**Kick-off: six-legged walking robot for the gait lab**

A university gait lab needs a small six-legged walking robot, fed by a tether, on which students test gaits that they write themselves. The course is already timetabled, so the first two robots go straight to students. After that the lab takes two a year.

What it must do:
- Place each foot freely: fore and aft, in and out, up and down.
- Walk at 100 mm/s on a flat floor and step over 20 mm cable ducts.
- Carry the lab's measuring tray, 0.3 kg when loaded, which is 150 mm wide and lies on the robot's back.
- Work through two-hour sessions, indoors and dry, at 15 to 30 °C.

Limits:
- At most 4 kg without tray and tether, so that one student can lift it.
- Standing at rest, it fits on the 750 x 750 mm test table.
- Power comes from the lab's bench supply, 6 V and 50 A. The drives may draw 270 W at most.
- A computer works out the foot paths and connects by USB.

Safety and care:
- A stop button at the operator's hand cuts all drives and leaves the computer link alive.
- Power may fail in mid-walk. The robot must come down from walking height unharmed.
- A jammed leg must not burn its wiring.
- A student can change a failed drive within an hour, with hand tools.

Bought parts and shop work together should stay under €1,500 a robot. A small metalworking shop makes the parts, and students assemble them. There is no money for dies or moulds.

# The design

## What each foot has to carry

I estimate 3.0 kg for the robot. With the 0.3 kg tray that is 3.3 x 9.81 = 32.4 N. It walks on three feet at a time: two corner feet on one side and the middle foot on the other, 216 and 242 mm from the centre line. The middle foot takes 216/458 of the weight, 15.3 N.

Free foot placement needs three joints a leg: hip swing, hip lift and knee. The lift axis lies 62 mm outside the swing axis. With the feet set wide, 98 mm beyond the lift axis, a tripod would ask 15.3 N x 98 mm = 1.5 N m of the lift. So the wide stance is for rest only. To walk, the body rises 38 mm and the feet are drawn in.

| Axis | Needed while walking | Servo, running / stall |
|---|---|---|
| Swing | 250 mm/s in 0.05 s: 5.5 N a foot x 100 mm = 0.55 N m | 0.8 / 2.4 N m |
| Lift | 15.3 N x 38 mm = 0.58 N m | 0.8 / 2.4 N m |
| Knee | 15.3 N x 34 mm = 0.52 N m | 0.8 / 2.4 N m |

At the 4 kg limit the lift would need 0.76 N m, only 5% under a running torque that I assume as a third of stall. What a servo can keep up has to be measured before release.

## Eighteen drives for €1,500

| Drive | Verdict |
|---|---|
| Micro servo, about 0.2 N m | Cannot hold the lift's 0.58 N m |
| Serial-bus servo that reports its angle, about €60 | Eighteen take €1,080 of the €1,500 |
| Standard 40 x 20 mm servo, 6 V, metal gears, two ball bearings | Chosen, one type for all joints |

The price is that the computer never learns the true joint angle: the loop closes inside the servo.

## How far apart the hips stand

| Corner hip to middle hip, along the body | Result |
|---|---|
| 112 mm | Neighbouring feet come within 67 mm along the body; a leg is 72 mm wide over its rods |
| 224 mm | Centre of mass stays 84 mm inside the tripod |
| 300 mm | About 755 mm long at rest with the legs turned the same way, over the table's limit |

I take 224 mm. At rest the robot covers about 605 x 630 mm.

## A hip held at both ends

A foot caught on a duct is pushed by its stalled swing servo with about 25 N (2.4 N m at about 96 mm). If the leg hung from the servo's horn alone, this would load the brass output shaft, 5.4 mm at the spline root and tapped M3, in bending with 25 N x 104 mm / 14 mm³ = 186 MPa.

So the body has two decks, 53.5 mm apart on six posts. A bent yoke reaches round both. Its floor is screwed to the horn under the lower deck, and its top turns on a bearing above the upper deck, 81 mm higher. Walking moment becomes a pair of 19 N forces (15.3 N x 100 mm / 81 mm), which load the decks in their own plane.

Lift and knee follow the same rule, with a horn on one side and an F693ZZ bearing on the other. Each bearing goes in last, with its flange 0.7 mm clear of the sheet, so that an error in width does not load the servo.

## Two servos make the thigh

A linkage could keep the knee servo in the body. It would save the lift only 63 g x 72 mm = 0.04 N m and would add pivots to every leg. I put both servos in the thigh, between two plates joined by five shouldered rods. The cases lean together, which allows 72 mm between axes with 1.2 mm between their flanges. In line, with their motor ends toward each other, they would need 74 mm or more.

The shin is two plates, 52 mm apart outside the thigh, and reaches 172 mm from knee to foot. Three M3 rods join them. I estimate 730 MPa in these rods when a foot is caught, so they are class 10.9, which yields at 940 MPa. Each start also bends them by 730 x 5.5/25 = 161 MPa; the threads' fatigue life is still to be worked out, and thicker rods fitted if it is short.

Raising a foot 25 mm takes the thigh from about 30° to 59°, of 73° available.

## Coming down without power

The servos have no brake, so the robot sinks when power fails. A rubber buffer under each yoke is to meet the floor first, after 97 mm from walking height. A free fall gives 3.3 kg x 9.81 x 0.101 m = 3.3 J. Six buffers of 80 N/mm take it in 3.7 mm, with about 300 N each. That leaves 3.9 mm under the lowest screw heads, enough for a stray 2.4 mm lead.

But the feet must first slide out from 38 to about 156 mm beyond the lift axis. A fully folded leg's shin stands 8° from upright, and slides only below a friction of 0.14. Starting asks a friction of 0.51, so slippery tips are no cure. A longer thigh, a shorter shin and more knee travel must let the leg fold over a planted foot, and the yoke's floor must be checked for 300 N.

## Two straps for the tray

The tray bridges the upper deck's 110 mm opening. Reaching 250 mm/s in 0.05 s takes 0.3 kg x 5 m/s² = 1.5 N. At an assumed friction of 0.2 the tray's own weight holds only 2.9 N x 0.2 = 0.6 N, so a loose tray would slide off.

Two elastic hook-and-loop straps, 20 mm wide, therefore go round tray and upper deck. Their rubber threads keep up the pull when the load settles. On each side they slope 32 mm outward from the tray to the deck's edge. Pulled to 10 N each, they press even a tray 10 mm high down with 4 x 10 N x 10/33.5 = 12 N, and friction then holds 14.9 N x 0.2 = 3.0 N. Their middles are 130 mm apart, so both cross the tray even if it is no longer than it is wide. They are still to be tried at full walking speed.

## Sheet, bar and reamer

The two decks weigh about 0.63 kg in aluminium. Steel of the same thickness would add 1.2 kg and put the robot over 4 kg. At two robots a year, with no dies, every metal piece we make starts as a laser-cut blank or as bar.

| Pieces | Material | Process | What it asks of the shape |
|---|---|---|---|
| Two decks | 6061-T6, 1.5 mm | Laser; edges broken 0.3 mm on the router | Flat, all cuts through |
| Yoke, fork | 5052-H32, 2 mm | Laser, two bends; horn eye and bearing seat reamed in one pass | 2 mm inside radius, which 6061-T6 would not take |
| Thigh and shin plates | 5052-H32, 2 mm | Laser, tumbled; pivot holes and horn eyes reamed | Plates that serve both sides of the robot |
| Posts, pivot spacers, thigh rods | 6061-T6 bar | Turned | Round, with shoulders that set the widths |
| Control, power and six leg boards | FR4 | Etched, soldered | Keyed sockets |

One reamed size, 8.05 mm, takes the horn's centring ring and the bearing.

Bought: 18 servos with horns, 18 bearings, M3 rod, buffers, plugs, ties, clips, two tray straps, board spacers, press-in nuts and standoffs, screws and nuts.

## 45 A through a tether

Eighteen stalled servos draw 18 x 2.5 = 45 A, or 270 W. The 2 m tether of 2 x 4 mm² then loses 0.8 V. Of the plugs, only the XT60 inlet carries the whole current. Behind it, each bank of three legs has a 25 A fuse and a 30 A relay, each leg an 8 A resettable fuse, and each servo its own.

The stop button carries both relay coils' current, so a blow or a broken lead cuts the drives. Logic runs on the USB lead's 5 V and stays on. That lead has the only five-way plug, with one way blind, so it fits no signal socket.

The thigh's leads cross the top of the yoke's floor, are tied there, and hang in a loop for the swing, above the buffers' soles.

## Assembly and changing a servo

1. Swing servos, boards and harness go onto the lower deck, then posts and upper deck.
2. Each fork is bolted to its yoke, and the buffer fitted.
3. The thigh closes over its servos and is screwed into the fork; the shin follows.
4. The leg slides on from outside. Its upper pivot goes in from above, and its plugs from the side.
5. The two straps go on last, round tray and upper deck.

With the leg and horn off, a swing servo needs 29.5 + 13 = 42.5 mm to lift out of its seat. The gap between the decks is 53.5 mm, so the upper deck stays on.

## Check against the brief

| Target | Verdict |
|---|---|
| Free foot placement | Met, three joints a leg |
| 100 mm/s | To be tested; planned 80 mm in 0.64 s, 125 mm/s |
| 20 mm ducts | Feet are set to rise 25 mm; sag under load to be tested |
| 150 mm tray, 0.3 kg loaded | Two straps hold 3.0 N against 1.5 N, to be tried at full walking speed; walking within running torque; rising to be tested |
| Two-hour sessions | To be tested for servo heat |
| Indoors, dry, 15 to 30 °C | Dry use needs no seals; servo heat to be tested at 30 °C |
| 4 kg | Estimated 3.0 kg; to be weighed |
| 750 x 750 mm | Met, about 605 x 630 mm |
| 6 V, 270 W | 270 W with all servos stalled is the limit itself; the bench supply must be capped at 45 A |
| USB; stop with link alive | USB met; stop to be tested |
| Power failure in mid-walk | Not yet met: thigh, shin and knee travel must change; then to be tested |
| Jammed leg | Fused per servo; to be tested |
| Drive changed in an hour | To be tested |
| No dies or moulds | Met |
| €1,500 | Not costed, quotes needed before release; served by one standard servo type, laser blanks and plates common to both sides |

These points stay open, and must be closed with the changes and tests above before the first two robots go to students:
- For a moment a lift carries an estimated 0.9 N m on leaving the wide stance and 1.4 N m on getting up from the floor. Both are over running torque and under stall; if the servo can't hold them, a stronger one is needed.
- With the thigh below level, only the controller keeps the knee from folding into hip and deck. Its stop at 135° has to be proved.
- There are no foot switches, and the feet are bare plate tips. Starting asks a friction of 5/9.81 = 0.51 from them; if they slip, the gait needs a gentler start.

design.py (build123d, millimetres) builds the pieces and their assembly, and ends with product, the parts list, where each made piece names the folder of its shop programs. Its other words: bodies: what moves as one, the first standing still; joins: how the copies of a body hold; joints: a tree, each at 0 in the pose drawn; cables: drawn only; order: each copy with the way it comes from, and how far; show: about six seconds of the product at work; carries: the load of its use; yearly: how many are made in a year; spec: the ratings, loads, sizes and flows of such a product; drives: what moves each axis; tools: tool points with their payload; balances: it walks, flies, swims or balances. Part 1 of 2:

FILE: design.py
"""A tethered six-legged walker of flat aluminium plates, with three standard servos in each leg."""

import math
from collections import defaultdict

from build123d import *


# ---- Stock and holes
PLATE_T, DECK_T, BEND_R = 2, 1.5, 2
M3, M3_CLEAR, M3_DRILL, NUT_H, LEAD_IN = 3, 3.4, 2.5, 2.4, 0.3
NUT_FLATS, HEAD_D, HEAD_H, RECESS = 5.5, 5.6, 2.4, (2.8, 0.7, 1.4)
M4, M4_CLEAR, BUTTON_HEAD, BUTTON_SOCKET = 4, 4.5, (7.6, 2.2), (2.5, 1.3)
M4_NUT_FLATS, M4_NUT_H = 7, 3.2
SQUARE_NUT, SQUARE_NUT_H, SQUARE_NUT_R = 7, 2.2, 1  # under the servos' flanges
STANDOFF_D, CLINCH_NUT, CLINCH_SHANK = 4.2, (6.3, 1.5), 0.9  # self-clinching M3 standoffs and nuts for the pivots

# ---- Standard servo. Z is the shaft, 0 the face of the flanges that seats; X runs from the shaft to the motor end.
SERVO_L, SERVO_W, SERVO_SHAFT, SERVO_R = 40, 20, 10, 1.5
SERVO_MID = SERVO_L / 2 - SERVO_SHAFT
SERVO_BOTTOM, SERVO_TOP, SERVO_BOSS = -29.5, 7.5, 9
CENTRE_CASE, CENTRE_WALL = (-24, -6), 1.5
FLANGE_L, FLANGE_W, FLANGE_T, FLANGE_HOLES = 54, 18, 2.5, (48, 10)
RIB_L, RIB_W, RIB_H, RIB_PLAY = 5, 1.6, 2, 0.4  # on the seating face of each flange
SERVO_PLAY, SERVO_EDGE = 0.15, 0.6
GEAR_DOME = ((0, 0), 7.5, (12, 0), 5)  # over the output gear and the one before it
CASE_SCREW_D, CASE_SCREW_INSET, CASE_SCREW_HEAD, CASE_SCREW_RECESS = 3.6, 3, (3, 0.8), (1.8, 0.5, 0.5)
OUTPUT_D, OUTPUT_PLAY, OUTPUT_TAPPED = 6, 0.03, 7
RUNNING_TORQUE, STALL_TORQUE, SERVO_SPEED = 0.8, 2.4, 315  # N m (a third of stall for running) and unloaded degrees a second at 6 V
GROMMET, LEAD_Z = (3, 6, 4), -26.8
SPLINE_D, SPLINE_ROOT, SPLINE_TEETH, SPLINE_Z = 5.9, 5.4, 25, (9.5, 13)  # 25T spline
HORN_D, HORN_HUB, HORN_BORE, HORN_T, HORN_FACE, HORN_PCD = 20, 9, 3.2, 3, 14, 14  # 25T disc horn
HORN_BOSS_D, HORN_BOSS_BORE, HORN_BOSS_H = 8, 6, 1  # its centring ring

# ---- Flanged ball bearing F693ZZ, opposite each horn
BEARING_D, BEARING_W, BEARING_FLANGE_D, BEARING_FLANGE_T, BEARING_INNER = 8, 4, 9.5, 0.9, 4.5
SHIELD_D, SHIELD_SINK, BEARING_EDGE, RING_GAP = 6.8, 0.3, 0.15, 0.03
# One reamed size takes the horn's ring on one side of a joint and the bearing on the other. The bearing goes in last and stops
# on its inner ring; its flange stands clear of the sheet, so that no error in a link's width loads the servo's shaft.
BEARING_SEAT, END_PLAY = 8.05, 0.7

# ---- Body
HIP_X, HIP_Y, MID_HIP_Y, CORNER_ANGLE = 224, 116, 150, 45
LOWER_TOP, UPPER_TOP = 85, 140
DECK_END, UPPER_SIDE, LOWER_SIDE = 214, 107, 102
ARM_L, ARM_ROOT, UPPER_ARM_R, LOWER_ARM_R, ARM_BLEND = 75, 30, 16, 20, 15
OPENING, OPENING_R = (330, 110), 16
EDGE_BREAK = 0.3  # on both faces of the decks, wherever a hand or a lead meets a cut edge
SPARE_HOLES, SPARE_D, SPARE_SINK = [(189, -28), (189, 28)], 6, 8
POST_D, POST_INSET, POST_H = 6, 45, UPPER_TOP - DECK_T - LOWER_TOP
POST_THREAD, POST_DRILLED = 8, 10
SPIGOT_D, SPIGOT_H, SPIGOT_EDGE, SPIGOT_HOLE = 4.4, 1.2, 0.15, 4.6  # the posts line the two decks up beside each hip
BOARD_WINDOW_RIM, BOARD_WINDOW_R = 9, 6  # the lower deck is open under the two large boards
STRAP_W, STRAP_L, STRAP_T, STRAP_X = 20, 600, 1.5, 65  # round tray and upper deck; long enough for a tray 80 mm high

# ---- Hip: an upright yoke round both decks, and a level fork bolted across it
COXA, LIFT_Z = 62, 102
YOKE_W, YOKE_BACK, YOKE_H = 32, 37, 79
YOKE_FLOOR = LOWER_TOP - HORN_FACE
YOKE_TOP = YOKE_FLOOR + YOKE_H + PLATE_T
TIE_HOLES, TIE_Z = 12, 136
LEAD_TIE_OUT, LEAD_TIE_ASIDE = 16, 8  # the thigh's two leads cross the top of the yoke's floor, and are tied there
# Without power the robot sinks onto a rubber buffer under each yoke, which leaves 7.6 mm under the lowest screw heads.
# A free fall from walking height, 3.3 J, squeezes the six (80 N/mm each) by 3.7 mm: a stray lead under a hip still has room.
BUFFER_OUT, BUFFER_D, BUFFER_H, BUFFER_EDGE, BUFFER_PLATE, BUFFER_STUD = 25.5, 15, 10, 1, 1, 10
FORK_H, FORK_R, SPAN = 48, 20, 52
CROSS_BOLTS = (16, 28)
PIVOT_FOOT, PIVOT_NECK, PIVOT_BORE, PIVOT_NECK_H = 7.5, 4.8, 3.2, 2  # the spacer passes through the bearing's seat
HIP_BEARING_FACE = YOKE_TOP + END_PLAY + BEARING_FLANGE_T
PIVOT_H = HIP_BEARING_FACE - BEARING_W - UPPER_TOP
PIVOT_ROD, PIVOT_ROD_TOP = 30, 165

# ---- Across a leg, from its middle toward the horns
SERVO_SEAT = SPAN / 2 - HORN_FACE
BEARING_FACE = -SPAN / 2 - PLATE_T - END_PLAY - BEARING_FLANGE_T
PIVOT_STANDOFF = 4
THIGH_BACK = BEARING_FACE + BEARING_W + NUT_H + PIVOT_STANDOFF
SHIN_ROD = 72
# A thigh rod's shoulders set the thigh's width, and its plain shanks line the two plates up. Its ends: pivot side, horn side.
THIGH_ROD_D, THIGH_ROD_L, THIGH_ROD_ENDS = 4.5, SERVO_SEAT - THIGH_BACK, (5, 8.5)
THIGH_ROD_SHANK, THIGH_ROD_HOLE = 1.2, 3.2

# ---- Thigh. The origin is the lift axis, X points to the knee; corners and rods are given from the servo beside them.
THIGH = 72
LIFT_SERVO, KNEE_SERVO = Location((0, 0), 32), Location((THIGH, 0), 154)
THIGH_CORNERS = [(LIFT_SERVO, -19, -20, 5), (LIFT_SERVO, 8, -14, 30), (KNEE_SERVO, 40, 19.5, 16), (KNEE_SERVO, -19, 19.5, 5),
                 (KNEE_SERVO, -19, -19.5, 5), (KNEE_SERVO, 25, -19.5, 15), (LIFT_SERVO, 40, 14, 25), (LIFT_SERVO, -19, 14, 12)]
THIGH_RODS = [LIFT_SERVO * Pos(-14, -14), *[KNEE_SERVO * Pos(x, y) for x in (-14, 16) for y in (-14.5, 14.5)]]
THIGH_WINDOW, THIGH_WINDOW_AT = (24, 14), 23

# ---- Shin. The origin is the knee, the foot lies on -Y. An edge is its end, or a point on an arc and its end.
SHIN, FOOT_R = 172, 5
SHIN_EDGES = [[(0, -SHIN - FOOT_R), (FOOT_R, -SHIN)], [(38, -6)], [(46, 11), (63, 22)], [(13, 51), (-29, 36)], [(-20, 28), (-13, 16)],
              [(-17, 0), (-11, -18)], [(-6, -90), (-FOOT_R, -SHIN)]]
SHIN_WINDOW, SHIN_TIP_R = [[(16, 23), (44, 11)], [(17, 44), (-12, 22)]], 2
SHIN_DROPS = [((14, -24), 7.5, (22, 4)), ((9, -65), 4.5, (16, -79)), ((2, -80), 4.5, (9, -93)), ((3, -126), 4.5, (2, -150))]
DROP_TIP_R = 1.5
SHIN_RODS = [(33, 9), (23, -47), (0, -SHIN)]
SHIN_SPARE_HOLES = [(6, -108), (-2, -44)]

# ---- Boards on the lower deck
BOARD_T, BOARD_R, BOARD_HOLE = 1.6, 2, 3.2
SPACER_H = 8  # hexagon spacer M3
BOARD_Z = LOWER_TOP + SPACER_H
LEG_BOARD, LEG_BOARD_HOLES, LEG_BOARD_X, LEG_BOARD_Y = (46, 32), [(-19, 0), (19, 0)], 163, 82
CONTROL_BOARD, CONTROL_AT = (70, 56), Pos(-102, -70, BOARD_Z)
POWER_BOARD, POWER_AT = (60, 104), Pos(72, 44, BOARD_Z)
BOARD_MARGIN = 4

# Keyed sockets on the boards: their middles
PIN_PITCH, PIN_W = 2.54, 0.7
SERVO_SOCKETS = {"swing": (-9.5, 11), "lift": (0, 11), "knee": (9.5, 11)}
LEG_SIGNAL_SOCKET, LEG_POWER_SOCKET = (11, -11), (0, -10)
CONTROL_SOCKETS = {"near left": (-27, 9), "far left": (-20, 23), "far middle": (-7, 23), "far right": (6, 23), "near right": (19, 23), "near middle": (27, 9)}
SERIAL_SOCKET, CONTROL_LINK_SOCKET = (-26, -4), (27, -4)
# The USB lead brings 5 V, so it has a plug of its own: one way is blind, which keeps it off every four-way socket.
SERIAL_PINS, SERIAL_KEY = 5, 4
POWER_SOCKETS = {"far middle": (-24, 27, 90), "far left": (-24, 12, 90), "near left": (-24, -3, 90),
                 "far right": (24, 27, -90), "near right": (24, 12, -90), "near middle": (24, -3, -90)}
INLET_SOCKET, POWER_LINK_SOCKET, STOP_SOCKET = (0, 44), (16, 46), (-17, 46)
SOCKET_FLOOR, SOCKET_H, SOCKET_WALL, SOCKET_W, PLUG_H = 0.8, 7.3, 0.75, 5.8, 12.5  # 2.54 mm sockets and plugs
POWER_PITCH, POWER_SOCKET_H, POWER_PLUG_H = 3.96, 11.2, 16.5  # JST VH
POWER_PLUG_NOSE, POWER_PLUG_GRIP, POWER_PLUG_Y, POWER_PLUG_KEY = (6.3, 5.2), (7.8, 6.8), -1.4, (3.9, 2.9)
INLET_PITCH, INLET_PLUG, INLET_KEY, INLET_SOCKET_H, INLET_PLUG_H = 7.2, (15.5, 8.1), 2.6, 10.1, 24

# ---- Wiring
LEAD_D, SIGNAL_D, WIRE_D, CORE_D, TETHER_D, SERIAL_D = 2.4, 2.4, 2, 3.4, 8, 4  # the flat servo and signal leads are drawn round
CLIP_W, CLIP_T, CLIP_ARM = 8, 1, 6
TETHER_CLIP, SERIAL_CLIP, STOP_CLIP = Location((-30, 31, LOWER_TOP), (0, 0, 90)), Pos(-92, 80, LOWER_TOP), Pos(35, 76, LOWER_TOP)
TIE_W, TIE_T, TIE_GAP, TIE_HEAD = 2.5, 1, 5, (4.5, 4.5, 3)  # cable tie round two leads and a web of the sheet
BOARD_TIE = (LEG_BOARD[0] / 2 - TIE_GAP / 2, 11)  # round either end of a leg board
BOARD_TIE_HOLES = [(way * (BOARD_TIE[0] - (TIE_GAP + TIE_T) / 2), BOARD_TIE[1]) for way in (-1, 1)]

# ---- Legs: hip axis and the direction of its arm of the deck
LEGS = {"near left": (-HIP_X, -HIP_Y, CORNER_ANGLE - 180), "near middle": (0, -MID_HIP_Y, -90), "near right": (HIP_X, -HIP_Y, -CORNER_ANGLE),
        "far left": (-HIP_X, HIP_Y, 180 - CORNER_ANGLE), "far middle": (0, MID_HIP_Y, 90), "far right": (HIP_X, HIP_Y, CORNER_ANGLE)}
# The stance: each leg's heading, and its thigh above level. The knee is bent until the foot meets the floor.
STANCE = {"near left": (-87, 61), "near middle": (-74, 61), "near right": (-68, 54), "far left": (97, 61), "far middle": (96, 63), "far right": (89, 63)}
# Travel: the hip from its arm of the deck, the thigh from level, the shin from the thigh's line.
# With the thigh below level the controller stops the knee at -135, short of hip and deck; each range is listed by itself
SWING_LIMITS, LIFT_LIMITS, KNEE_LIMITS = (-60, 60), (-47, 73), (-155, -35)

STATIONS = [Location((x, y), station + 180) for x, y, station in LEGS.values()]
POSTS = [station * Pos(POST_INSET, 0) for station in STATIONS]
LEG_BOARDS = {leg: Location((LEG_BOARD_X * x / HIP_X, math.copysign(LEG_BOARD_Y, y), BOARD_Z), (0, 0, 0 if y > 0 else 180)) for leg, (x, y, _) in LEGS.items()}
FLANGE_SCREWS = [Pos(SERVO_MID + x * FLANGE_HOLES[0] / 2, y * FLANGE_HOLES[1] / 2) for x in (-1, 1) for y in (-1, 1)]
HORN_SCREWS = [Rot(0, 0, angle) * Pos(HORN_PCD / 2, 0) for angle in (0, 90, 180, 270)]
UP, DOWN = (Align.CENTER, Align.CENTER, Align.MIN), (Align.CENTER, Align.CENTER, Align.MAX)


def xy(place):
    return place.position.X, place.position.Y


def corner_holes(size):
    return [(x * (size[0] / 2 - BOARD_MARGIN), y * (size[1] / 2 - BOARD_MARGIN)) for x in (-1, 1) for y in (-1, 1)]


CLIP_SCREWS = [clip * Pos(d / 2 + CLIP_ARM, 0) for clip, d in ((TETHER_CLIP, TETHER_D), (SERIAL_CLIP, SERIAL_D), (STOP_CLIP, SERIAL_D))]
BOARDS = [*(("Leg board", at, LEG_BOARD_HOLES) for at in LEG_BOARDS.values()),
          ("Control board", CONTROL_AT, corner_holes(CONTROL_BOARD)), ("Power board", POWER_AT, corner_holes(POWER_BOARD))]
BOARD_MOUNTS = [at * Pos(*hole) for _, at, holes in BOARDS for hole in holes]


# ---- Sketches that several pieces share
def arc_outline(edges):
    with BuildSketch() as sketch:
        with BuildLine():
            for before, edge in zip([edges[-1], *edges], edges):
                (Line if len(edge) == 1 else ThreePointArc)(before[-1], *edge)
        make_face()
    return sketch.sketch


def drop(head, radius, tip, tip_radius):
    """Two circles and their common tangents."""
    head, tip = Vector(head), Vector(tip)
    along = (tip - head).normalized()
    left, right = (along.rotate(Axis.Z, way * math.degrees(math.acos((radius - tip_radius) / (tip - head).length))) for way in (1, -1))
    return arc_outline([[head - along * radius, head + right * radius], [tip + right * tip_radius], [tip + along * tip_radius, tip + left * tip_radius], [head + left * radius]])


def servo_seats(places):
    """Cut-out that locates a standard servo, with a notch for each rib, and its four flange holes, 48 x 10."""
    with BuildSketch() as sketch:
        with Locations(*places):
            with Locations((SERVO_MID, 0)):
                RectangleRounded(SERVO_L + 2 * SERVO_PLAY, SERVO_W + 2 * SERVO_PLAY, 1)
                SlotOverall(SERVO_L + 2 * (RIB_L + RIB_PLAY), RIB_W + 2 * RIB_PLAY)
            with Locations(*FLANGE_SCREWS):
                Circle(M4_CLEAR / 2)
    return sketch.sketch


def horn_seat():
    """Four M3 on a 14 mm circle for a 25T disc horn, and the reamed eye for its centring ring."""
    with BuildSketch() as sketch:
        Circle(BEARING_SEAT / 2)
        with Locations(*HORN_SCREWS):
            Circle(M3_CLEAR / 2)
    return sketch.sketch


def yoke_floor_holes():
    """About the swing axis: two for the cable tie, and one for the buffer's stud."""
    with BuildSketch() as sketch:
        with Locations((LEAD_TIE_OUT, LEAD_TIE_ASIDE)), GridLocations(TIE_GAP + TIE_T, 0, 2, 1):
            Circle(M3_CLEAR / 2)
        with Locations((BUFFER_OUT, 0)):
            Circle(M4_CLEAR / 2)
    return sketch.sketch


def deck_outline(side, arm_radius):
    arm = drop((ARM_L, 0), ARM_ROOT, (0, 0), arm_radius)
    with BuildSketch() as sketch:
        Rectangle(2 * DECK_END, 2 * side)
        with Locations(*STATIONS):
            add(arm)
        roots = [v for v in sketch.vertices() if math.isclose(abs(v.Y), side) or math.isclose(abs(v.X), DECK_END)]
        fillet(roots, ARM_BLEND)
    return sketch.sketch


def thigh_outline():
    with BuildSketch() as sketch:
        with BuildLine():
            FilletPolyline([xy(servo * Pos(x, y)) for servo, x, y, _ in THIGH_CORNERS], radius=[corner[3] for corner in THIGH_CORNERS], close=True)
        make_face()
        with Locations(*THIGH_RODS):
            Circle(THIGH_ROD_HOLE / 2, mode=Mode.SUBTRACT)
    return sketch.sketch


def shin_outline():
    with BuildSketch() as window:
        add(arc_outline(SHIN_WINDOW))
        fillet(window.vertices(), SHIN_TIP_R)
    with BuildSketch() as sketch:
        add(arc_outline(SHIN_EDGES))
        along_x = sketch.vertices().sort_by(Axis.X)
        fillet([along_x[0], along_x[-1]], SHIN_TIP_R / 2)
        add(window.sketch, mode=Mode.SUBTRACT)
        for head, radius, tip in SHIN_DROPS:
            add(drop(head, radius, tip, DROP_TIP_R), mode=Mode.SUBTRACT)
        with Locations(*SHIN_RODS, *SHIN_SPARE_HOLES):
            Circle(M3_CLEAR / 2, mode=Mode.SUBTRACT)
    return sketch.sketch


def channel(back, tip, low, high):
    """Section of a bent U in XZ: back is the x of its outer face, low and high are its inner faces."""
    way = math.copysign(1, tip - back)
    inner = back + way * PLATE_T
    with BuildSketch(Plane.XZ) as sketch:
        with BuildLine():
            outside = FilletPolyline((tip, low - PLATE_T), (back, low - PLATE_T), (back, high + PLATE_T), (tip, high + PLATE_T), radius=BEND_R + PLATE_T)
            inside = FilletPolyline((tip, low), (inner, low), (inner, high), (tip, high), radius=BEND_R)
            Line(outside @ 0, inside @ 0)
            Line(outside @ 1, inside @ 1)
        make_face()
    return sketch.sketch


def fork_cheek():
    """The flat of a cheek about the lift axis, tapering from the bend to its round end."""
    root = Vector(YOKE_BACK + PLATE_T + BEND_R - COXA, FORK_H / 2)
    touch = root.normalized().rotate(Axis.Z, -math.degrees(math.acos(FORK_R / root.length))) * FORK_R
    return arc_outline([[(touch.X, -touch.Y)], [(FORK_R, 0), touch], [root], [(root.X, -root.Y)]])


def spline_section(play=0.0):
    with BuildSketch() as sketch:
        Polygon(*[Vector((SPLINE_ROOT if k % 2 else SPLINE_D) / 2 + play, 0).rotate(Axis.Z, 180 * k / SPLINE_TEETH) for k in range(2 * SPLINE_TEETH)], align=None)
    return sketch.sketch


def board_outline(size, holes):
    with BuildSketch() as sketch:
        RectangleRounded(*size, BOARD_R)
        with Locations(*holes):
            Circle(BOARD_HOLE / 2, mode=Mode.SUBTRACT)
    return sketch.sketch


# ---- Made pieces
def make_upper_deck():
    with BuildPart() as deck:
        extrude(deck_outline(UPPER_SIDE, UPPER_ARM_R), DECK_T, dir=(0, 0, 1))
        with BuildSketch():
            RectangleRounded(*OPENING, OPENING_R)
        extrude(amount=DECK_T, mode=Mode.SUBTRACT)
        chamfer(deck.edges().filter_by(Plane.XY), EDGE_BREAK)
        with BuildSketch():
            with Locations(*POSTS):
                Circle(SPIGOT_HOLE / 2)
            with Locations(*STATIONS):
                Circle(STANDOFF_D / 2)
        extrude(amount=DECK_T, mode=Mode.SUBTRACT)
        with Locations(*[(x, y, DECK_T) for x, y in SPARE_HOLES]):
            CounterSinkHole(SPARE_D / 2, SPARE_SINK / 2, DECK_T, 90)
    return deck.part


def make_lower_deck():
    with BuildPart() as deck:
        extrude(deck_outline(LOWER_SIDE, LOWER_ARM_R), DECK_T, dir=(0, 0, 1))
        with BuildSketch():
            for at, size in ((CONTROL_AT, CONTROL_BOARD), (POWER_AT, POWER_BOARD)):
                with Locations(xy(at)):
                    RectangleRounded(*(side - 2 * BOARD_WINDOW_RIM for side in size), BOARD_WINDOW_R)
        extrude(amount=DECK_T, mode=Mode.SUBTRACT)
        chamfer(deck.edges().filter_by(Plane.XY), EDGE_BREAK)
        extrude(servo_seats(STATIONS), DECK_T, mode=Mode.SUBTRACT)
        with Locations(*POSTS):
            Hole(SPIGOT_HOLE / 2)
        with Locations(*map(xy, CLIP_SCREWS + BOARD_MOUNTS)):
            Hole(M3_CLEAR / 2)
    return deck.part


def make_deck_post():
    """Its shoulders lie at z = 0 and POST_H."""
    with BuildPart() as post:
        Cylinder(POST_D / 2, POST_H, align=UP)
        with Locations((0, 0, -SPIGOT_H)):
            Cylinder(SPIGOT_D / 2, POST_H + 2 * SPIGOT_H, align=UP)
        rims = post.edges().filter_by(GeomType.CIRCLE).sort_by(Axis.Z)
        chamfer([rims[0], rims[-1]], SPIGOT_EDGE)
        with Locations(Pos(0, 0, POST_H + SPIGOT_H), Location((0, 0, -SPIGOT_H), (180, 0, 0))):
            CounterSinkHole(M3 / 2, M3 / 2 + SPIGOT_EDGE, POST_THREAD, 90)
            Hole(M3_DRILL / 2, POST_DRILLED)
    return post.part


def make_thigh_rod():
    """Its shoulders lie at z = 0 and THIGH_ROD_L; both ends are threaded M3."""
    with BuildPart() as rod:
        Cylinder(THIGH_ROD_D / 2, THIGH_ROD_L, align=UP)
        with Locations((0, 0, -THIGH_ROD_ENDS[0])):
            Cylinder(M3 / 2, THIGH_ROD_L + sum(THIGH_ROD_ENDS), align=UP)
        rims = rod.edges().filter_by(GeomType.CIRCLE).sort_by(Axis.Z)
        chamfer([rims[0], rims[-1]], LEAD_IN)
    return rod.part


def make_pivot_spacer():
    with BuildPart() as spacer:
        with BuildSketch(Plane.XZ):
            shoulder = PIVOT_H - PIVOT_NECK_H
            Polygon((PIVOT_BORE / 2, 0), (PIVOT_FOOT / 2 - LEAD_IN, 0), (PIVOT_FOOT / 2, LEAD_IN), (PIVOT_FOOT / 2, shoulder - (PIVOT_FOOT - PIVOT_NECK) / 2),
                    (PIVOT_NECK / 2, shoulder), (PIVOT_NECK / 2, PIVOT_H), (PIVOT_BORE / 2, PIVOT_H), align=None)
        revolve(axis=Axis.Z)
    return spacer.part


def make_hip_yoke():
    """On the swing axis, with the face that meets the horn at z = 0."""
    with BuildPart() as yoke:
        extrude(channel(YOKE_BACK, -YOKE_W / 2, 0, YOKE_H), YOKE_W / 2, both=True)
        with BuildSketch(Plane.XY.offset(-PLATE_T)):
            Circle(YOKE_W / 2)
            Rectangle(YOKE_BACK, YOKE_W, align=(Align.MIN, Align.CENTER))
        extrude(amount=YOKE_H + 2 * PLATE_T, mode=Mode.INTERSECT)
        extrude(horn_seat(), -PLATE_T, mode=Mode.SUBTRACT)
        extrude(yoke_floor_holes(), -PLATE_T, mode=Mode.SUBTRACT)
        with BuildSketch(Plane.YZ.offset(YOKE_BACK)):
            with Locations((0, LIFT_Z - YOKE_FLOOR)), GridLocations(*CROSS_BOLTS, 2, 2):
                Circle(M3_CLEAR / 2)
            with Locations((0, TIE_Z - YOKE_FLOOR)), GridLocations(TIE_HOLES, 0, 2, 1):
                Circle(M3_CLEAR / 2)
        extrude(amount=-PLATE_T, mode=Mode.SUBTRACT)
        with Locations((0, 0, YOKE_H + PLATE_T)):
            CounterSinkHole(BEARING_SEAT / 2, BEARING_SEAT / 2 + LEAD_IN, PLATE_T, 90)
    return yoke.part


def make_hip_fork():
    """On the lift axis, with the horn's cheek toward +Z. Both cheeks have the horn's holes."""
    back = YOKE_BACK - COXA
    with BuildPart() as fork:
        extrude(channel(back, FORK_H / 2, -SPAN / 2, SPAN / 2), FORK_H / 2, both=True)
        with BuildSketch():
            add(fork_cheek())
            with Locations((back, 0)):
                Rectangle(PLATE_T + BEND_R, FORK_H, align=(Align.MIN, Align.CENTER))
        extrude(amount=SPAN / 2 + PLATE_T, both=True, mode=Mode.INTERSECT)
        extrude(horn_seat(), SPAN / 2 + PLATE_T, both=True, mode=Mode.SUBTRACT)
        with BuildSketch(Plane.YZ.offset(back)):
            with GridLocations(*reversed(CROSS_BOLTS), 2, 2):
                Circle(M3_CLEAR / 2)
        extrude(amount=PLATE_T, mode=Mode.SUBTRACT)
        with Locations(Location((0, 0, -SPAN / 2 - PLATE_T), (180, 0, 0))):
            CounterSinkHole(BEARING_SEAT / 2, BEARING_SEAT / 2 + LEAD_IN, PLATE_T, 90)
    return fork.part


def make_thigh_servo_plate():
    with BuildPart() as plate:
        extrude(thigh_outline(), PLATE_T, dir=(0, 0, 1))
        extrude(servo_seats([LIFT_SERVO, KNEE_SERVO]), PLATE_T, mode=Mode.SUBTRACT)
    return plate.part


def make_thigh_pivot_plate():
    with BuildPart() as plate:
        extrude(thigh_outline(), PLATE_T, dir=(0, 0, 1))
        with BuildSketch():
            with Locations(LIFT_SERVO, KNEE_SERVO):
                Circle(STANDOFF_D / 2)
                with Locations((THIGH_WINDOW_AT, 0)):
                    SlotOverall(*THIGH_WINDOW)
        extrude(amount=PLATE_T, mode=Mode.SUBTRACT)
    return plate.part


def make_shin_horn_plate():
    with BuildPart() as plate:
        extrude(shin_outline(), PLATE_T, dir=(0, 0, 1))
        extrude(horn_seat(), PLATE_T, mode=Mode.SUBTRACT)
    return plate.part


def make_shin_pivot_plate():
    """The seat has a lead-in on both faces: the plate is turned over for the legs of the other side."""
    with BuildPart() as plate:
        extrude(shin_outline(), PLATE_T, dir=(0, 0, 1))
        with Locations(Pos(0, 0, PLATE_T), Rot(180, 0, 0)):
            CounterSinkHole(BEARING_SEAT / 2, BEARING_SEAT / 2 + LEAD_IN, PLATE_T, 90)
    return plate.part


def make_leg_board():
    with BuildPart() as board:
        extrude(board_outline(LEG_BOARD, LEG_BOARD_HOLES + BOARD_TIE_HOLES), BOARD_T)
    return board.part


def make_control_board():
    with BuildPart() as board:
        extrude(board_outline(CONTROL_BOARD, corner_holes(CONTROL_BOARD)), BOARD_T)
    return board.part


def make_power_board():
    with BuildPart() as board:
        extrude(board_outline(POWER_BOARD, corner_holes(POWER_BOARD)), BOARD_T)
    return board.part


# ---- Bought parts
def make_servo_case():
    # Gear cap and bottom cover; motor, gears, potentiometer and driver between them are one solid
    with BuildPart() as case:
        for low, high, inset in ((SERVO_BOTTOM, CENTRE_CASE[0], 0), (*CENTRE_CASE, CENTRE_WALL), (CENTRE_CASE[1], SERVO_TOP, 0)):
            with BuildSketch(Plane.XY.offset(low)), Locations((SERVO_MID, 0)):
                RectangleRounded(SERVO_L - 2 * inset, SERVO_W - 2 * inset, SERVO_R)
            extrude(amount=high - low)
        chamfer(case.edges().group_by(Axis.Z)[0] + case.edges().group_by(Axis.Z)[-1], SERVO_EDGE)
        with BuildSketch(), Locations((SERVO_MID, 0)):
            RectangleRounded(FLANGE_L, FLANGE_W, 2)
        extrude(amount=-FLANGE_T)
        with Locations(*FLANGE_SCREWS):
            Hole(M4_CLEAR / 2)  # bolted bare, without the rubber grommets of model aircraft
        with BuildSketch(Plane.XZ), Locations((SERVO_MID, 0)):
            Polygon((-SERVO_L / 2 - RIB_L, 0), (SERVO_L / 2 + RIB_L, 0), (SERVO_L / 2, RIB_H), (-SERVO_L / 2, RIB_H), align=None)
        extrude(amount=RIB_W / 2, both=True)
        with BuildSketch(Plane.XY.offset(SERVO_TOP)):
            add(drop(*GEAR_DOME))
        extrude(amount=SERVO_BOSS - SERVO_TOP)
        with Locations((-SERVO_SHAFT, 0, LEAD_Z)):
            Box(*GROMMET, align=(Align.MAX, Align.CENTER, Align.CENTER))
        (head_d, head_h), (across, width, depth) = CASE_SCREW_HEAD, CASE_SCREW_RECESS
        with Locations((SERVO_MID, 0, SERVO_BOTTOM)), GridLocations(SERVO_L - 2 * CASE_SCREW_INSET, SERVO_W - 2 * CASE_SCREW_INSET, 2, 2):
            Cylinder(CASE_SCREW_D / 2, head_h, align=UP, mode=Mode.SUBTRACT)
            Cylinder(head_d / 2, head_h, align=UP)
            Box(across, width, depth, align=UP, mode=Mode.SUBTRACT)
            Box(width, across, depth, align=UP, mode=Mode.SUBTRACT)
        Cylinder(OUTPUT_D / 2, SERVO_BOSS, align=UP, mode=Mode.SUBTRACT)
    return case.part


def make_servo_centre_case():
    """The anodised aluminium middle of the case, which cools the motor."""
    with BuildPart() as case:
        with BuildSketch(Plane.XY.offset(CENTRE_CASE[0])), Locations((SERVO_MID, 0)):
            RectangleRounded(SERVO_L, SERVO_W, SERVO_R)
            RectangleRounded(SERVO_L - 2 * CENTRE_WALL, SERVO_W - 2 * CENTRE_WALL, SERVO_R, mode=Mode.SUBTRACT)
        extrude(amount=CENTRE_CASE[1] - CENTRE_CASE[0])
    return case.part


def make_servo_output():
    with BuildPart() as shaft:
        Cylinder(OUTPUT_D / 2 - OUTPUT_PLAY, SPLINE_Z[0], align=UP)
        extrude(spline_section(), SPLINE_Z[1])
        with Locations((0, 0, SPLINE_Z[1])):
            Hole(M3 / 2, OUTPUT_TAPPED)
    return shaft.part


def make_servo_horn():
    with BuildPart() as horn:
        with Locations((0, 0, HORN_FACE)):
            Cylinder(HORN_D / 2, HORN_T, align=DOWN)
            Cylinder(HORN_HUB / 2, HORN_FACE - SPLINE_Z[0] - 0.2, align=DOWN)
            Cylinder(HORN_BOSS_D / 2, HORN_BOSS_H, align=UP)
            chamfer(horn.edges().sort_by(Axis.Z)[-1], LEAD_IN)
            Cylinder(HORN_BOSS_BORE / 2, HORN_BOSS_H, align=UP, mode=Mode.SUBTRACT)
        extrude(spline_section(0.02), SPLINE_Z[1], mode=Mode.SUBTRACT)
        Hole(HORN_BORE / 2)
        with Locations(*HORN_SCREWS):
            Hole(M3 / 2)
    return horn.part


def make_bearing_outer():
    """With both shields; the flange's outer face is z = 0."""
    with BuildPart() as ring:
        Cylinder(BEARING_D / 2, BEARING_W, align=DOWN)
        chamfer(ring.edges().sort_by(Axis.Z)[0], BEARING_EDGE)
        Cylinder(BEARING_FLANGE_D / 2, BEARING_FLANGE_T, align=DOWN)
        with Locations(Pos(0, 0, 0), Location((0, 0, -BEARING_W), (180, 0, 0))):
            CounterBoreHole(BEARING_INNER / 2 + RING_GAP, SHIELD_D / 2, SHIELD_SINK, BEARING_W)
    return ring.part


def make_bearing_inner():
    with BuildPart() as ring:
        Cylinder(BEARING_INNER / 2, BEARING_W, align=DOWN)
        Hole(M3 / 2)
    return ring.part


def make_screw(length):
    """ISO 7045 M3."""
    across, width, depth = RECESS
    with BuildPart() as screw:
        Cylinder(HEAD_D / 2, HEAD_H, align=UP)
        fillet(screw.edges().sort_by(Axis.Z)[-1], HEAD_H / 2)
        Cylinder(M3 / 2, length, align=DOWN)
        with BuildSketch(Plane.XY.offset(HEAD_H)):
            Rectangle(across, width)
            Rectangle(width, across)
        extrude(amount=-depth, mode=Mode.SUBTRACT)
    return screw.part


def make_flange_screw(length):
    """ISO 7380 M4."""
    (head_d, head_h), (socket_flats, socket_depth) = BUTTON_HEAD, BUTTON_SOCKET
    with BuildPart() as screw:
        Cylinder(head_d / 2, head_h, align=UP)
        fillet(screw.edges().sort_by(Axis.Z)[-1], head_h - LEAD_IN)
        Cylinder(M4 / 2, length, align=DOWN)
        with BuildSketch(Plane.XY.offset(head_h)):
            RegularPolygon(socket_flats / 2, 6, major_radius=False)
        extrude(amount=-socket_depth, mode=Mode.SUBTRACT)
    return screw.part


def make_hexagon(height, flats=NUT_FLATS, thread=M3):
    """Tapped right through: a nut, or a spacer."""
    with BuildPart() as hexagon:
        with BuildSketch():
            RegularPolygon(flats / 2, 6, major_radius=False)
            Circle(thread / 2, mode=Mode.SUBTRACT)
        extrude(amount=height)
    return hexagon.part


def make_square_nut():
    """DIN 562 M4. The wall of the servo's case keeps it from turning, where no spanner has room."""
    with BuildPart() as nut:
        with BuildSketch():
            RectangleRounded(SQUARE_NUT, SQUARE_NUT, SQUARE_NUT_R)
            Circle(M4 / 2, mode=Mode.SUBTRACT)
        extrude(amount=SQUARE_NUT_H)
    return nut.part


def make_clinch_nut():
    with BuildPart() as nut:
        Cylinder(CLINCH_NUT[0] / 2, CLINCH_NUT[1], align=UP)
        Cylinder(STANDOFF_D / 2, CLINCH_SHANK, align=DOWN)
        Hole(M3 / 2)
    return nut.part


def make_rod(length):
    with BuildPart() as rod:
        Cylinder(M3 / 2, length, align=DOWN)
    return rod.part


def make_standoff(length):
    with BuildPart() as standoff:
        Cylinder(STANDOFF_D / 2, length, align=UP)
        Hole(M3 / 2)
    return standoff.part


def make_buffer_stud():
    """The steel plate that the rubber is bonded to; it seats at z = 0."""
    with BuildPart() as stud:
        Cylinder(BUFFER_D / 2, BUFFER_PLATE, align=DOWN)
        Cylinder(M4 / 2, BUFFER_STUD, align=UP)
        chamfer(stud.edges().sort_by(Axis.Z)[-1], LEAD_IN)
    return stud.part


def make_buffer_rubber():
    with BuildPart() as rubber:
        with Locations((0, 0, -BUFFER_PLATE)):
            Cylinder(BUFFER_D / 2, BUFFER_H - BUFFER_PLATE, align=DOWN)
        fillet(rubber.edges().sort_by(Axis.Z)[0], BUFFER_EDGE)
    return rubber.part


def make_plug(pins, blind=None):
    """Crimp housing; z = 0 is the top of the board that carries its socket. A keying peg fills the blind way."""
    length = pins * PIN_PITCH
    with BuildPart() as plug:
        with Locations((0, 0, SOCKET_FLOOR)):
            Box(length - 2 * SOCKET_WALL, SOCKET_W - 2 * SOCKET_WALL, PLUG_H - SOCKET_FLOOR, align=UP)
        with Locations((0, 0, SOCKET_H)):
            Box(length, SOCKET_W - 2 * SOCKET_WALL, PLUG_H - SOCKET_H, align=UP)
            with Locations((0, SOCKET_W / 2 - SOCKET_WALL)), GridLocations(length - 1, 0, 2, 1):
                Box(1, 2 * SOCKET_WALL, PLUG_H - SOCKET_H, align=UP)
        with Locations(*[((way - (pins + 1) / 2) * PIN_PITCH, 0) for way in range(1, pins + 1) if way != blind]):
            Box(PIN_W, PIN_W, SOCKET_H, align=UP, mode=Mode.SUBTRACT)
    return plug.part


def make_power_plug():
    """Crimp housing with its key toward +Y; z = 0 is the top of the board that carries its socket."""
    with BuildPart() as plug:
        with BuildSketch(Plane.XY.offset(SOCKET_FLOOR)):
            with Locations((0, POWER_PLUG_Y)):
                Rectangle(*POWER_PLUG_NOSE)
            Rectangle(*POWER_PLUG_KEY, align=(Align.CENTER, Align.MIN))
        extrude(amount=POWER_PLUG_H - SOCKET_FLOOR)
        with Locations((0, POWER_PLUG_Y, POWER_SOCKET_H)):
            Box(*POWER_PLUG_GRIP, POWER_PLUG_H - POWER_SOCKET_H, align=UP)
        with GridLocations(POWER_PITCH, 0, 2, 1):
            Box(PIN_W, PIN_W, POWER_SOCKET_H, align=UP, mode=Mode.SUBTRACT)
    return plug.part


def make_inlet_plug():
    # Grip and sheath; the nose inside the board's socket is left out
    with BuildPart() as plug:
        with BuildSketch(Plane.XY.offset(INLET_SOCKET_H)) as section:
            Rectangle(*INLET_PLUG)
            chamfer(section.vertices().group_by(Axis.X)[0], INLET_KEY)
        extrude(amount=INLET_PLUG_H - INLET_SOCKET_H)
        chamfer(plug.edges().group_by(Axis.Z)[-1], 2 * LEAD_IN)
    return plug.part


def make_cable_tie():
    """The leads run along Y, and lie on the sheet's face at z = 0; the head lies on them."""
    with BuildPart() as tie:
        with BuildSketch(Plane.XZ), Locations((0, (LEAD_D - PLATE_T) / 2)):
            RectangleRounded(TIE_GAP + 2 * TIE_T, LEAD_D + PLATE_T + 2 * TIE_T, TIE_T + LEAD_IN)
            RectangleRounded(TIE_GAP, LEAD_D + PLATE_T, LEAD_IN, mode=Mode.SUBTRACT)
        extrude(amount=TIE_W / 2, both=True)
        with Locations((0, 0, LEAD_D + TIE_T / 2)):
            Box(*TIE_HEAD, align=UP)
    return tie.part


def make_tray_strap():
    """Closed on the bare deck, whose top is z = 0; its end laps over the upper run."""
    with BuildPart() as strap:
        with BuildSketch(Plane.YZ), Locations((0, -DECK_T / 2)):
            RectangleRounded(2 * UPPER_SIDE + 2 * STRAP_T, DECK_T + 2 * STRAP_T, STRAP_T + EDGE_BREAK)
            RectangleRounded(2 * UPPER_SIDE, DECK_T, EDGE_BREAK, mode=Mode.SUBTRACT)
        extrude(amount=STRAP_W / 2, both=True)
        with Locations((0, 0, STRAP_T)):
            Box(STRAP_W, STRAP_L - 2 * (2 * UPPER_SIDE + DECK_T + 2 * STRAP_T), STRAP_T, align=UP)
    return strap.part


def make_cable_clip(d):
    """Nylon P-clip; the cable runs along Y."""
    with BuildPart() as clip:
        with BuildSketch(Plane.XZ):
            Rectangle(d / 2 + CLIP_ARM + CLIP_W / 2, 2 * CLIP_T, align=(Align.MIN, Align.MIN))
            with Locations((0, d / 2 + CLIP_T)):
                Circle(d / 2 + CLIP_T)
                Circle(d / 2, mode=Mode.SUBTRACT)
        extrude(amount=CLIP_W / 2, both=True)
        with Locations((d / 2 + CLIP_ARM, 0)):
            Hole(M3_CLEAR / 2)
    return clip.part


# ---- Where each copy stands, what it moves with, and the order in which it goes on.
places, bodies = defaultdict(list), defaultdict(list)
joins, joints, drives, order = [], [], [], []
OVER = Rot(180, 0, 0)


def put(piece, body, *where):
    first = len(places[piece])
    places[piece] += where
    names = [f"{piece}-{first + k + 1}" for k in range(len(where))]
    bodies[body] += names
    return names


def toward(frame, x, y, z):
    return list((frame * Pos(x, y, z)).position - frame.position)


def step(names, frame, way, travel):
    """The copies come along the frame's Z, from its + or - side."""
    return {"put": names, "from": toward(frame, 0, 0, way), "travel": travel}


def fit_servo(joint, fixed, moving, seat, link, thickness):
    """A servo with its flanges on a plate, and its horn turned as the link that it drives. The horn goes on while a 1.5 ms pulse holds the
    servo at mid travel: 25 teeth and four holes set it within 1.8 degrees, and the controller stores what is left as an offset."""
    case, centre, output = put("Servo case", fixed, seat), put("Servo centre case", fixed, seat), put("Servo output", moving, link)
    screws = put("Screw M4x8", fixed, *[seat * hole * Pos(0, 0, thickness) for hole in FLANGE_SCREWS])
    nuts = put("Square nut M4", fixed, *[seat * hole * Pos(0, 0, -FLANGE_T) * OVER for hole in FLANGE_SCREWS])
    drives.append({"joint": joint, "by": case + output, "rated": RUNNING_TORQUE, "peak": STALL_TORQUE, "speed": SERVO_SPEED, "brake": False})
    return [step(case + centre + output, seat, -1, 30), step(screws, seat, 1, 20),
            {"put": nuts[:2], "path": [toward(seat, 0, 0, -5), toward(seat, -12, 0, 0)]}, step(nuts[2:], seat, -1, 35),
            step(put("Servo horn", moving, link), seat, 1, 15)]


def screw_to_horn(body, link):
    """Four screws hold the link to the horn; the fifth, through the link's eye, holds the horn on its spline."""
    screws = put("Screw M3x5", body, *[link * hole * Pos(0, 0, HORN_FACE + PLATE_T) for hole in HORN_SCREWS])
    return step(screws + put("Screw M3x6", body, link * Pos(0, 0, HORN_FACE)), link, 1, 15)


def fit_bearing(outer_body, inner_body, face, plate):
    """A slip fit, with retaining compound that cures once the joint has been swung through its range."""
    outer, inner = put("Bearing outer ring", outer_body, face), put("Bearing inner ring", inner_body, face)
    joins.append([*outer, *plate, "glue"])
    return step(outer + inner, face, 1, 20)


def fit_thigh_pivot(name, thigh, link, face, plate):
    """A nut locks the bearing on its screw; the three go through the link's seat together, until the nut stops on the standoff."""
    order.append({"group": name, "steps": [
        {"put": fit_bearing(link, thigh, face, plate)["put"]}, step(put("Screw M3x10", thigh, face), face, 1, 15), fit_nuts(thigh, [face], -BEARING_W, -1, -1, 10)]})
    return step([f"@{name}"], face, 1, 15)


def fit_tie(body, at, sheet, piece="Cable tie"):
    tie = put(piece, body, at)
    joins.append([*tie, *sheet, "tie"])
    return {"put": tie, "in_place": "tied"}


def onto_horn(group, link, away):
    """A yoke or fork comes in from the side, clear of the horn's ring, and is then drawn onto it."""
    return {"put": [f"@{group}"], "path": [toward(link, 0, 0, HORN_BOSS_H + LEAD_IN), away]}


def fit_nuts(body, rods, face, way, source, travel):
    """A nut on each rod, standing on that face."""
    return step(put("Nut", body, *[rod * Pos(0, 0, face) * (OVER if way < 0 else Pos()) for rod in rods]), rods[0], source, travel)


def knee_bend(slope):
    return -math.degrees(math.asin((LIFT_Z + THIGH * math.sin(math.radians(slope)) - FOOT_R) / SHIN)) - slope


def leg_frames(leg):
    """Hip, fork, thigh and shin. XY of the last three is the leg's plane; hand is 1 where their +Z points to the horns."""
    (x, y, _), (heading, slope) = LEGS[leg], STANCE[leg]
    hip = Location((x, y), heading)
    fork = hip * Pos(COXA, 0, LIFT_Z) * Rot(90, 0, 0)
    thigh = fork * Rot(0, 0, slope)
    return hip, fork, thigh, thigh * Pos(THIGH, 0) * Rot(0, 0, knee_bend(slope) + 90), 1 if y > 0 else -1


def hip_tie(hip_at):
    """On top of the yoke's floor, between the horn and the buffer's nut."""
    return hip_at * Pos(LEAD_TIE_OUT, LEAD_TIE_ASIDE, YOKE_FLOOR)


def build_leg(leg, swing_horn):
    hip_at, fork_at, thigh_at, shin_at, hand = leg_frames(leg)
    hip, thigh, shin = (f"{leg} {link}" for link in ("hip", "thigh", "shin"))
    hornward = Pos() if hand > 0 else OVER
    flat = lambda link, low: link * Pos(0, 0, hand * (low + PLATE_T / 2) - PLATE_T / 2)
    lift, knee, lift_link, knee_link = thigh_at * LIFT_SERVO * hornward, thigh_at * KNEE_SERVO * hornward, fork_at * hornward, shin_at * hornward
    seat, face = Pos(0, 0, SERVO_SEAT), Pos(0, 0, BEARING_FACE) * OVER

    yoke, fork = put("Hip yoke", hip, hip_at * Pos(0, 0, YOKE_FLOOR)), put("Hip fork", hip, lift_link)
    back = hip_at * Pos(YOKE_BACK, 0, LIFT_Z) * Location(Plane.YZ)
    bolts = [back * hole for hole in GridLocations(*CROSS_BOLTS, 2, 2).local_locations]
    buffer = hip_at * Pos(BUFFER_OUT, 0, YOKE_FLOOR - PLATE_T)
    order.append({"group": hip, "steps": [
        {"put": yoke}, step(fork, back, 1, 20),
        step(put("Screw M3x8", hip, *[bolt * Pos(0, 0, PLATE_T) for bolt in bolts]), back, 1, 55), fit_nuts(hip, bolts, -PLATE_T, -1, -1, 65),
        step(put("Buffer stud", hip, buffer) + put("Buffer rubber", hip, buffer), buffer, -1, 15),
        {"put": put("Nut M4", hip, buffer * Pos(0, 0, PLATE_T)), "path": [[0, 0, BUFFER_STUD - 1], toward(hip_at, -50, 0, 0)]}]})

    pivot_plate = put("Thigh pivot plate", thigh, flat(thigh_at, THIGH_BACK - PLATE_T))
    standoffs = put("Pivot standoff", thigh, *[axis * Pos(0, 0, THIGH_BACK) * OVER for axis in (lift, knee)])
    joins.extend([standoff, *pivot_plate, "press"] for standoff in standoffs)
    order.append({"group": f"{thigh} back", "steps": [{"put": pivot_plate}, step(standoffs, lift, 1, 10)]})

    shin_plate = put("Shin pivot plate", shin, flat(shin_at, -SPAN / 2 - PLATE_T))
    lift_pivot = fit_thigh_pivot(f"{leg} lift pivot", thigh, hip, lift_link * face, fork)
    knee_pivot = fit_thigh_pivot(f"{leg} knee pivot", thigh, shin, knee_link * face, shin_plate)

    rods = [shin_at * Pos(*rod) * hornward for rod in SHIN_RODS]
    order.append({"group": f"{shin} front", "steps": [
        {"put": put("Shin horn plate", shin, flat(shin_at, SPAN / 2))}, step(put("Shin rod", shin, *[rod * Pos(0, 0, SHIN_ROD / 2) for rod in rods]), lift, 1, 80),
        fit_nuts(shin, rods, SPAN / 2 + PLATE_T, 1, 1, 15), fit_nuts(shin, rods, SPAN / 2, -1, -1, 70), fit_nuts(shin, rods, -SPAN / 2, 1, -1, 20)]})

    ties = [thigh_at * rod * hornward for rod in THIGH_RODS]
    order.append({"group": f"{leg} leg", "steps": [
        {"put": put("Thigh servo plate", thigh, flat(thigh_at, SERVO_SEAT))},
        *fit_servo(f"{leg} lift", thigh, hip, lift * seat, lift_link * seat, PLATE_T), *fit_servo(f"{leg} knee", thigh, shin, knee * seat, knee_link * seat, PLATE_T),
        step(put("Thigh rod", thigh, *[tie * Pos(0, 0, THIGH_BACK) for tie in ties]), lift, -1, 45), fit_nuts(thigh, ties, SERVO_SEAT + PLATE_T, 1, 1, 15),
        step([f"@{thigh} back"], lift, -1, 15), fit_nuts(thigh, ties, THIGH_BACK - PLATE_T, -1, -1, 10),
        onto_horn(hip, lift_link, toward(hip_at, -70, 0, 0)), screw_to_horn(hip, lift_link * seat), lift_pivot,
        step([f"@{shin} front"], lift, 1, 70), screw_to_horn(shin, knee_link * seat),
        step(shin_plate, lift, -1, 20), knee_pivot, fit_nuts(shin, rods, -SPAN / 2 - PLATE_T, -1, -1, 15),
        fit_tie(hip, hip_tie(hip_at), yoke)]})

    # The whole hip pivot goes in from above: the rod into the deck's clinch nut, then spacer and bearing over it through the yoke's seat.
    order.extend([
        onto_horn(f"{leg} leg", swing_horn, toward(hip_at, 70, 0, 0)), screw_to_horn(hip, swing_horn),
        step(put("Pivot rod", "body", hip_at * Pos(0, 0, PIVOT_ROD_TOP)), hip_at, 1, 35),
        step(put("Pivot spacer", "body", hip_at * Pos(0, 0, UPPER_TOP)), hip_at, 1, 30),
        fit_bearing(hip, "body", hip_at * Pos(0, 0, HIP_BEARING_FACE), yoke), fit_nuts("body", [hip_at], HIP_BEARING_FACE, 1, 1, 20)])

    station, (heading, slope) = LEGS[leg][2], STANCE[leg]
    across = toward(thigh_at, 0, 0, 1)
    joints.extend([
        {"name": f"{leg} swing", "type": "hinge", "on": "body", "moves": hip, "at": list((hip_at * Pos(0, 0, LIFT_Z)).position), "axis": [0, 0, 1], "range": [station + end - heading for end in SWING_LIMITS]},
        {"name": f"{leg} lift", "type": "hinge", "on": hip, "moves": thigh, "at": list(thigh_at.position), "axis": across, "range": [end - slope for end in LIFT_LIMITS]},
        {"name": f"{leg} knee", "type": "hinge", "on": thigh, "moves": shin, "at": list(shin_at.position), "axis": across, "range": [round(end - knee_bend(slope), 1) for end in KNEE_LIMITS]}])


def socket(board, at):
    """at: x and y, and the angle of a socket that is turned."""
    return board * Pos(*at[:2], BOARD_T) * Rot(0, 0, at[2] if len(at) > 2 else 0)


def board_tie(leg):
    """At the left end of the leg's board; its Y points into the body."""
    x, y = xy(LEG_BOARDS[leg])
    return Location((x - BOARD_TIE[0], y + math.copysign(BOARD_TIE[1], y), BOARD_Z + BOARD_T), (0, 0, 180 if y > 0 else 0))


def build_electrics():
    """Boards and harness go in from above, before the upper deck. Gives each leg's board."""
    world, legs = Pos(), LEG_BOARDS.values()
    order.extend([
        step(put("Board spacer", "body", *[mount * Pos(0, 0, -SPACER_H) for mount in BOARD_MOUNTS]), world, 1, 40),
        step(put("Screw M3x5", "body", *[mount * Pos(0, 0, -SPACER_H - DECK_T) * OVER for mount in BOARD_MOUNTS]), world, -1, 20)])
    boards = [copy for piece, at, _ in BOARDS for copy in put(piece, "body", at)]
    plugs = {"Plug 2 way": [socket(POWER_AT, STOP_SOCKET)],
             "Plug 3 way": [socket(at, SERVO_SOCKETS["swing"]) for at in legs],
             "Plug 4 way": [*(socket(at, LEG_SIGNAL_SOCKET) for at in legs), socket(POWER_AT, POWER_LINK_SOCKET),
                            *(socket(CONTROL_AT, at) for at in (*CONTROL_SOCKETS.values(), CONTROL_LINK_SOCKET))],
             "Plug 5 way": [socket(CONTROL_AT, SERIAL_SOCKET)],
             "Power plug": [*(socket(at, LEG_POWER_SOCKET) for at in legs), *(socket(POWER_AT, at) for at in POWER_SOCKETS.values())],
             "Inlet plug": [socket(POWER_AT, INLET_SOCKET)]}
    order.extend([
        step(boards, world, 1, 50), step(put("Screw M3x5", "body", *[mount * Pos(0, 0, BOARD_T) for mount in BOARD_MOUNTS]), world, 1, 45),
        step([copy for piece, where in plugs.items() for copy in put(piece, "body", *where)], world, 1, 45)])
    return dict(zip(LEGS, boards))


def plug_in_leg(leg, board):
    """The thigh's two plugs go in from outside, between the decks; at a middle leg they pass beside the post."""
    at, (x, y, _) = LEG_BOARDS[leg], LEGS[leg]
    past_post = [] if x else [[-LEG_BOARD[0] * 0.7, 0, 0]]
    for joint in ("lift", "knee"):
        order.append({"put": put("Plug 3 way", "body", socket(at, SERVO_SOCKETS[joint])), "path": [[0, 0, PLUG_H + 1], *past_post, [0, math.copysign(20, y), 0]]})
    order.append(fit_tie("body", board_tie(leg), [board]))

def build_robot():
    world, underside = Pos(), Pos(0, 0, LOWER_TOP - DECK_T)
    order.append({"put": put("Lower deck", "body", underside)})
    horns = {leg: leg_frames(leg)[0] * Pos(0, 0, LOWER_TOP) * OVER for leg in LEGS}
    for leg, station in zip(LEGS, STATIONS):
        order.extend(fit_servo(f"{leg} swing", "body", f"{leg} hip", station * Pos(0, 0, LOWER_TOP) * OVER, horns[leg], DECK_T))
    order.extend([
        step(put("Tether clip", "body", TETHER_CLIP) + put("Serial clip", "body", SERIAL_CLIP, STOP_CLIP), world, 1, 40),
        step(put("Screw M3x8", "body", *[screw * Pos(0, 0, -DECK_T) * OVER for screw in CLIP_SCREWS]), world, -1, 20), fit_nuts("body", CLIP_SCREWS, 2 * CLIP_T, 1, 1, 40)])
    boards = build_electrics()

    upper_underside = Pos(0, 0, UPPER_TOP - DECK_T)
    deck, clinch_nuts = put("Upper deck", "body", upper_underside), put("Clinch nut", "body", *[station * upper_underside * OVER for station in STATIONS])
    joins.extend([nut, *deck, "press"] for nut in clinch_nuts)
    order.extend([
        step(put("Deck post", "body", *[post * Pos(0, 0, LOWER_TOP) for post in POSTS]), world, 1, 40),
        step(put("Screw M3x6", "body", *[post * underside * OVER for post in POSTS]), world, -1, 20),
        {"group": "top", "steps": [{"put": deck}, step(clinch_nuts, world, -1, 10)]}, step(["@top"], world, 1, 20),
        step(put("Screw M3x6", "body", *[post * Pos(0, 0, UPPER_TOP) for post in POSTS]), world, 1, 20)])
    for leg in LEGS:
        build_leg(leg, horns[leg])
        plug_in_leg(leg, boards[leg])
    order.extend([fit_tie("body", Pos(x, 0, UPPER_TOP), deck, "Tray strap") for x in (-STRAP_X, STRAP_X)])


# ---- Cables. A stop on a cable's way is (body, point, direction); without a direction it follows its neighbours.
# The lift's lead turns along the servo's end, and leaves the thigh between the case and the lowest rod: so that rod never closes on it.
LEAD_BEND_R, LEAD_GAP_ANGLE, LEAD_GAP_L = 8, -48, 8  # the angle is from the servo's X
KNEE_LEAD = [(-22, 4, 0), (-25, 14, 0), (-15, 27, 1), (28, 48, 16)]  # about the knee servo's shaft, and toward the horn from its grommet
# Under the fork both leads have 15 mm or more to spare with the thigh fully up, where they need most.
# They come round to the yoke's floor from the side away from the board, and cross its top.
# Points on the hip lie out from its axis, toward the board's side, and above the floor.
FORK_LOOPS = {"lift": [(91, -4, 78), (76, -8, 69), (62, -13, 73), (44, -24, 71), (28, -27, 72), (20, -23, 72)],
              "knee": [(92, -6, 77), (73, -15, 70), (46, -27, 70), (27, -30, 71), (18, -25, 72)]}
# Beyond the yoke they hang in a loop for the swing, higher than the buffer's sole, and rise outside the yoke's sweep to the tie on the leg's board.
# A loop's first point is on the hip; the others lie along the body from the hip, outward from it, and above the floor.
LEFT_LOOP = [(21, 28, 72), (44, 49, 64), (69, 37, 71), (70, 9, 90), (55, 0, 102)]
MIDDLE_LOOP = [(16, 29, 71), (-46, 8, 65), (-51, -8, 65), (-38, -23, 77), (-28, -31, 90)]
RIGHT_LOOP = [(20, 30, 73), (-41, 37, 78), (-49, 38, 89), (-46, 21, 115), (-58, 8, 122), (-69, 2, 119)]
LOOPS = {leg: MIDDLE_LOOP if x == 0 else LEFT_LOOP if x < 0 else RIGHT_LOOP for leg, (x, _, _) in LEGS.items()}
SPARE_LOOPS = {"near right": [(-6, 24, 110), (-24, 18, 96), (-46, 14, 77), (-76, 42, 62), (-92, 40, 63), (-89, 10, 85), (-78, -8, 114)]}  # of a swing servo's lead
KNEE_SAG, ARCH = 3, 12
ORANGE, VIOLET, RED, WHITE, CREAM = "#d9772b", "#b596dc", "#d2322d", "#eeeae0", "#d8d2bc"
# Ways across the body, from the control board and from the power board to each leg
SIGNAL_WAYS = {"near left": [(-152, -66, 130)], "far left": [(-112, -22, 129), (-112, 24, 129), (-136, 58, 125)],
               "far middle": [(-98, -18, 128), (-76, 30, 131), (-44, 62, 133), (-8, 64, 131)], "far right": [(-72, -12, 127), (-30, 12, 126), (30, -2, 128), (100, -18, 127), (154, 36, 129)],
               "near right": [(-50, -34, 121), (30, -44, 113), (120, -56, 121)], "near middle": [(-42, -66, 125)]}
POWER_WAYS = {"far middle": [(24, 72, 124)], "far left": [(30, 52, 123), (-10, 44, 118), (-70, 38, 118), (-130, 42, 118), (-158, 56, 123)],
              "near left": [(32, 34, 122), (-50, 12, 113), (-132, -20, 116), (-160, -54, 123)], "near middle": [(84, 26, 123), (40, -14, 118), (6, -54, 124)],
              "far right": [(130, 68, 127)], "near right": [(112, 46, 123), (146, -10, 114), (162, -54, 123)]}
LINK_WAY = [(-56, -54, 128), (-16, -2, 134), (60, 34, 134), (87, 72, 128)]
CORE_WAY = [(72, 75, 132), (56, 48, 128), (28, 32, 107)]
TETHER_WAY = [(-84, 38, 92), (-118, 70, 98), (-126, 112, 118), (-110, 134, 158), (-74, 136, 189), (-39, 138, 218), (-13, 140, 251), (-5, 140, 284), (-13, 140, 318)]
SERIAL_WAY = [(-128, -56, 125), (-120, -18, 109), (-98, 38, 103)], [(-92, 112, 100), (-86, 128, 130), (-54, 132, 156), (-22, 132, 212), (17, 132, 238), (59, 132, 276), (93, 132, 318)]
STOP_WAY = ([(56, 76, 125), (46, 48, 112), (36, 48, 96)],
            [(41, 107, 98), (49, 122, 128), (47, 125, 159), (33, 125, 176), (12, 125, 182), (-20, 125, 192), (-30, 131, 222), *((x, y - 6, z + 3) for x, y, z in TETHER_WAY[-3:])])
cables = []


def stop(body, frame, point, direction=None):
    return (body, (frame * Pos(*point)).position, direction and Vector(toward(frame, *direction)))


def on_body(points):
    return [("body", Vector(point), None) for point in points]


def lay(d, colour, stops):
    through = []
    for before, (body, at, direction), after in zip([stops[0], *stops], stops, [*stops[1:], stops[-1]]):
        direction = direction or sum(((b - a).normalized() for a, b in ((before[1], at), (at, after[1])) if a != b), Vector())
        through.append([body, [round(v, 2) for v in at], [round(v, 3) for v in direction.normalized()]])
    cables.append({"d": d, "finish": f"{colour} plastic", "through": through})


def at_plug(board, at, way):
    return stop("body", socket(board, at), (0, 0, PLUG_H), (0, 0, way))


def at_pole(plug, pitch, height, pole, way):
    """Pole 1 lies toward the plug's +X, -1 toward its -X."""
    return stop("body", plug, (pole * pitch / 2, 0, height), (0, 0, way))


def through_tie(body, tie, lane):
    return [stop(body, tie, (lane * LEAD_D / 2, along, LEAD_D / 2), (0, 1, 0)) for along in (-TIE_W, TIE_W)]


def bend_on(way, side, angle):
    """Carries a way on in an arc toward that side."""
    body, at, heading = way[-1]
    turns = [(math.sin(turn), math.cos(turn)) for turn in map(math.radians, range(30, angle + 1, 30))]
    return way + [(body, at + (heading * sin + side * (1 - cos)) * LEAD_BEND_R, heading * cos + side * sin) for sin, cos in turns]
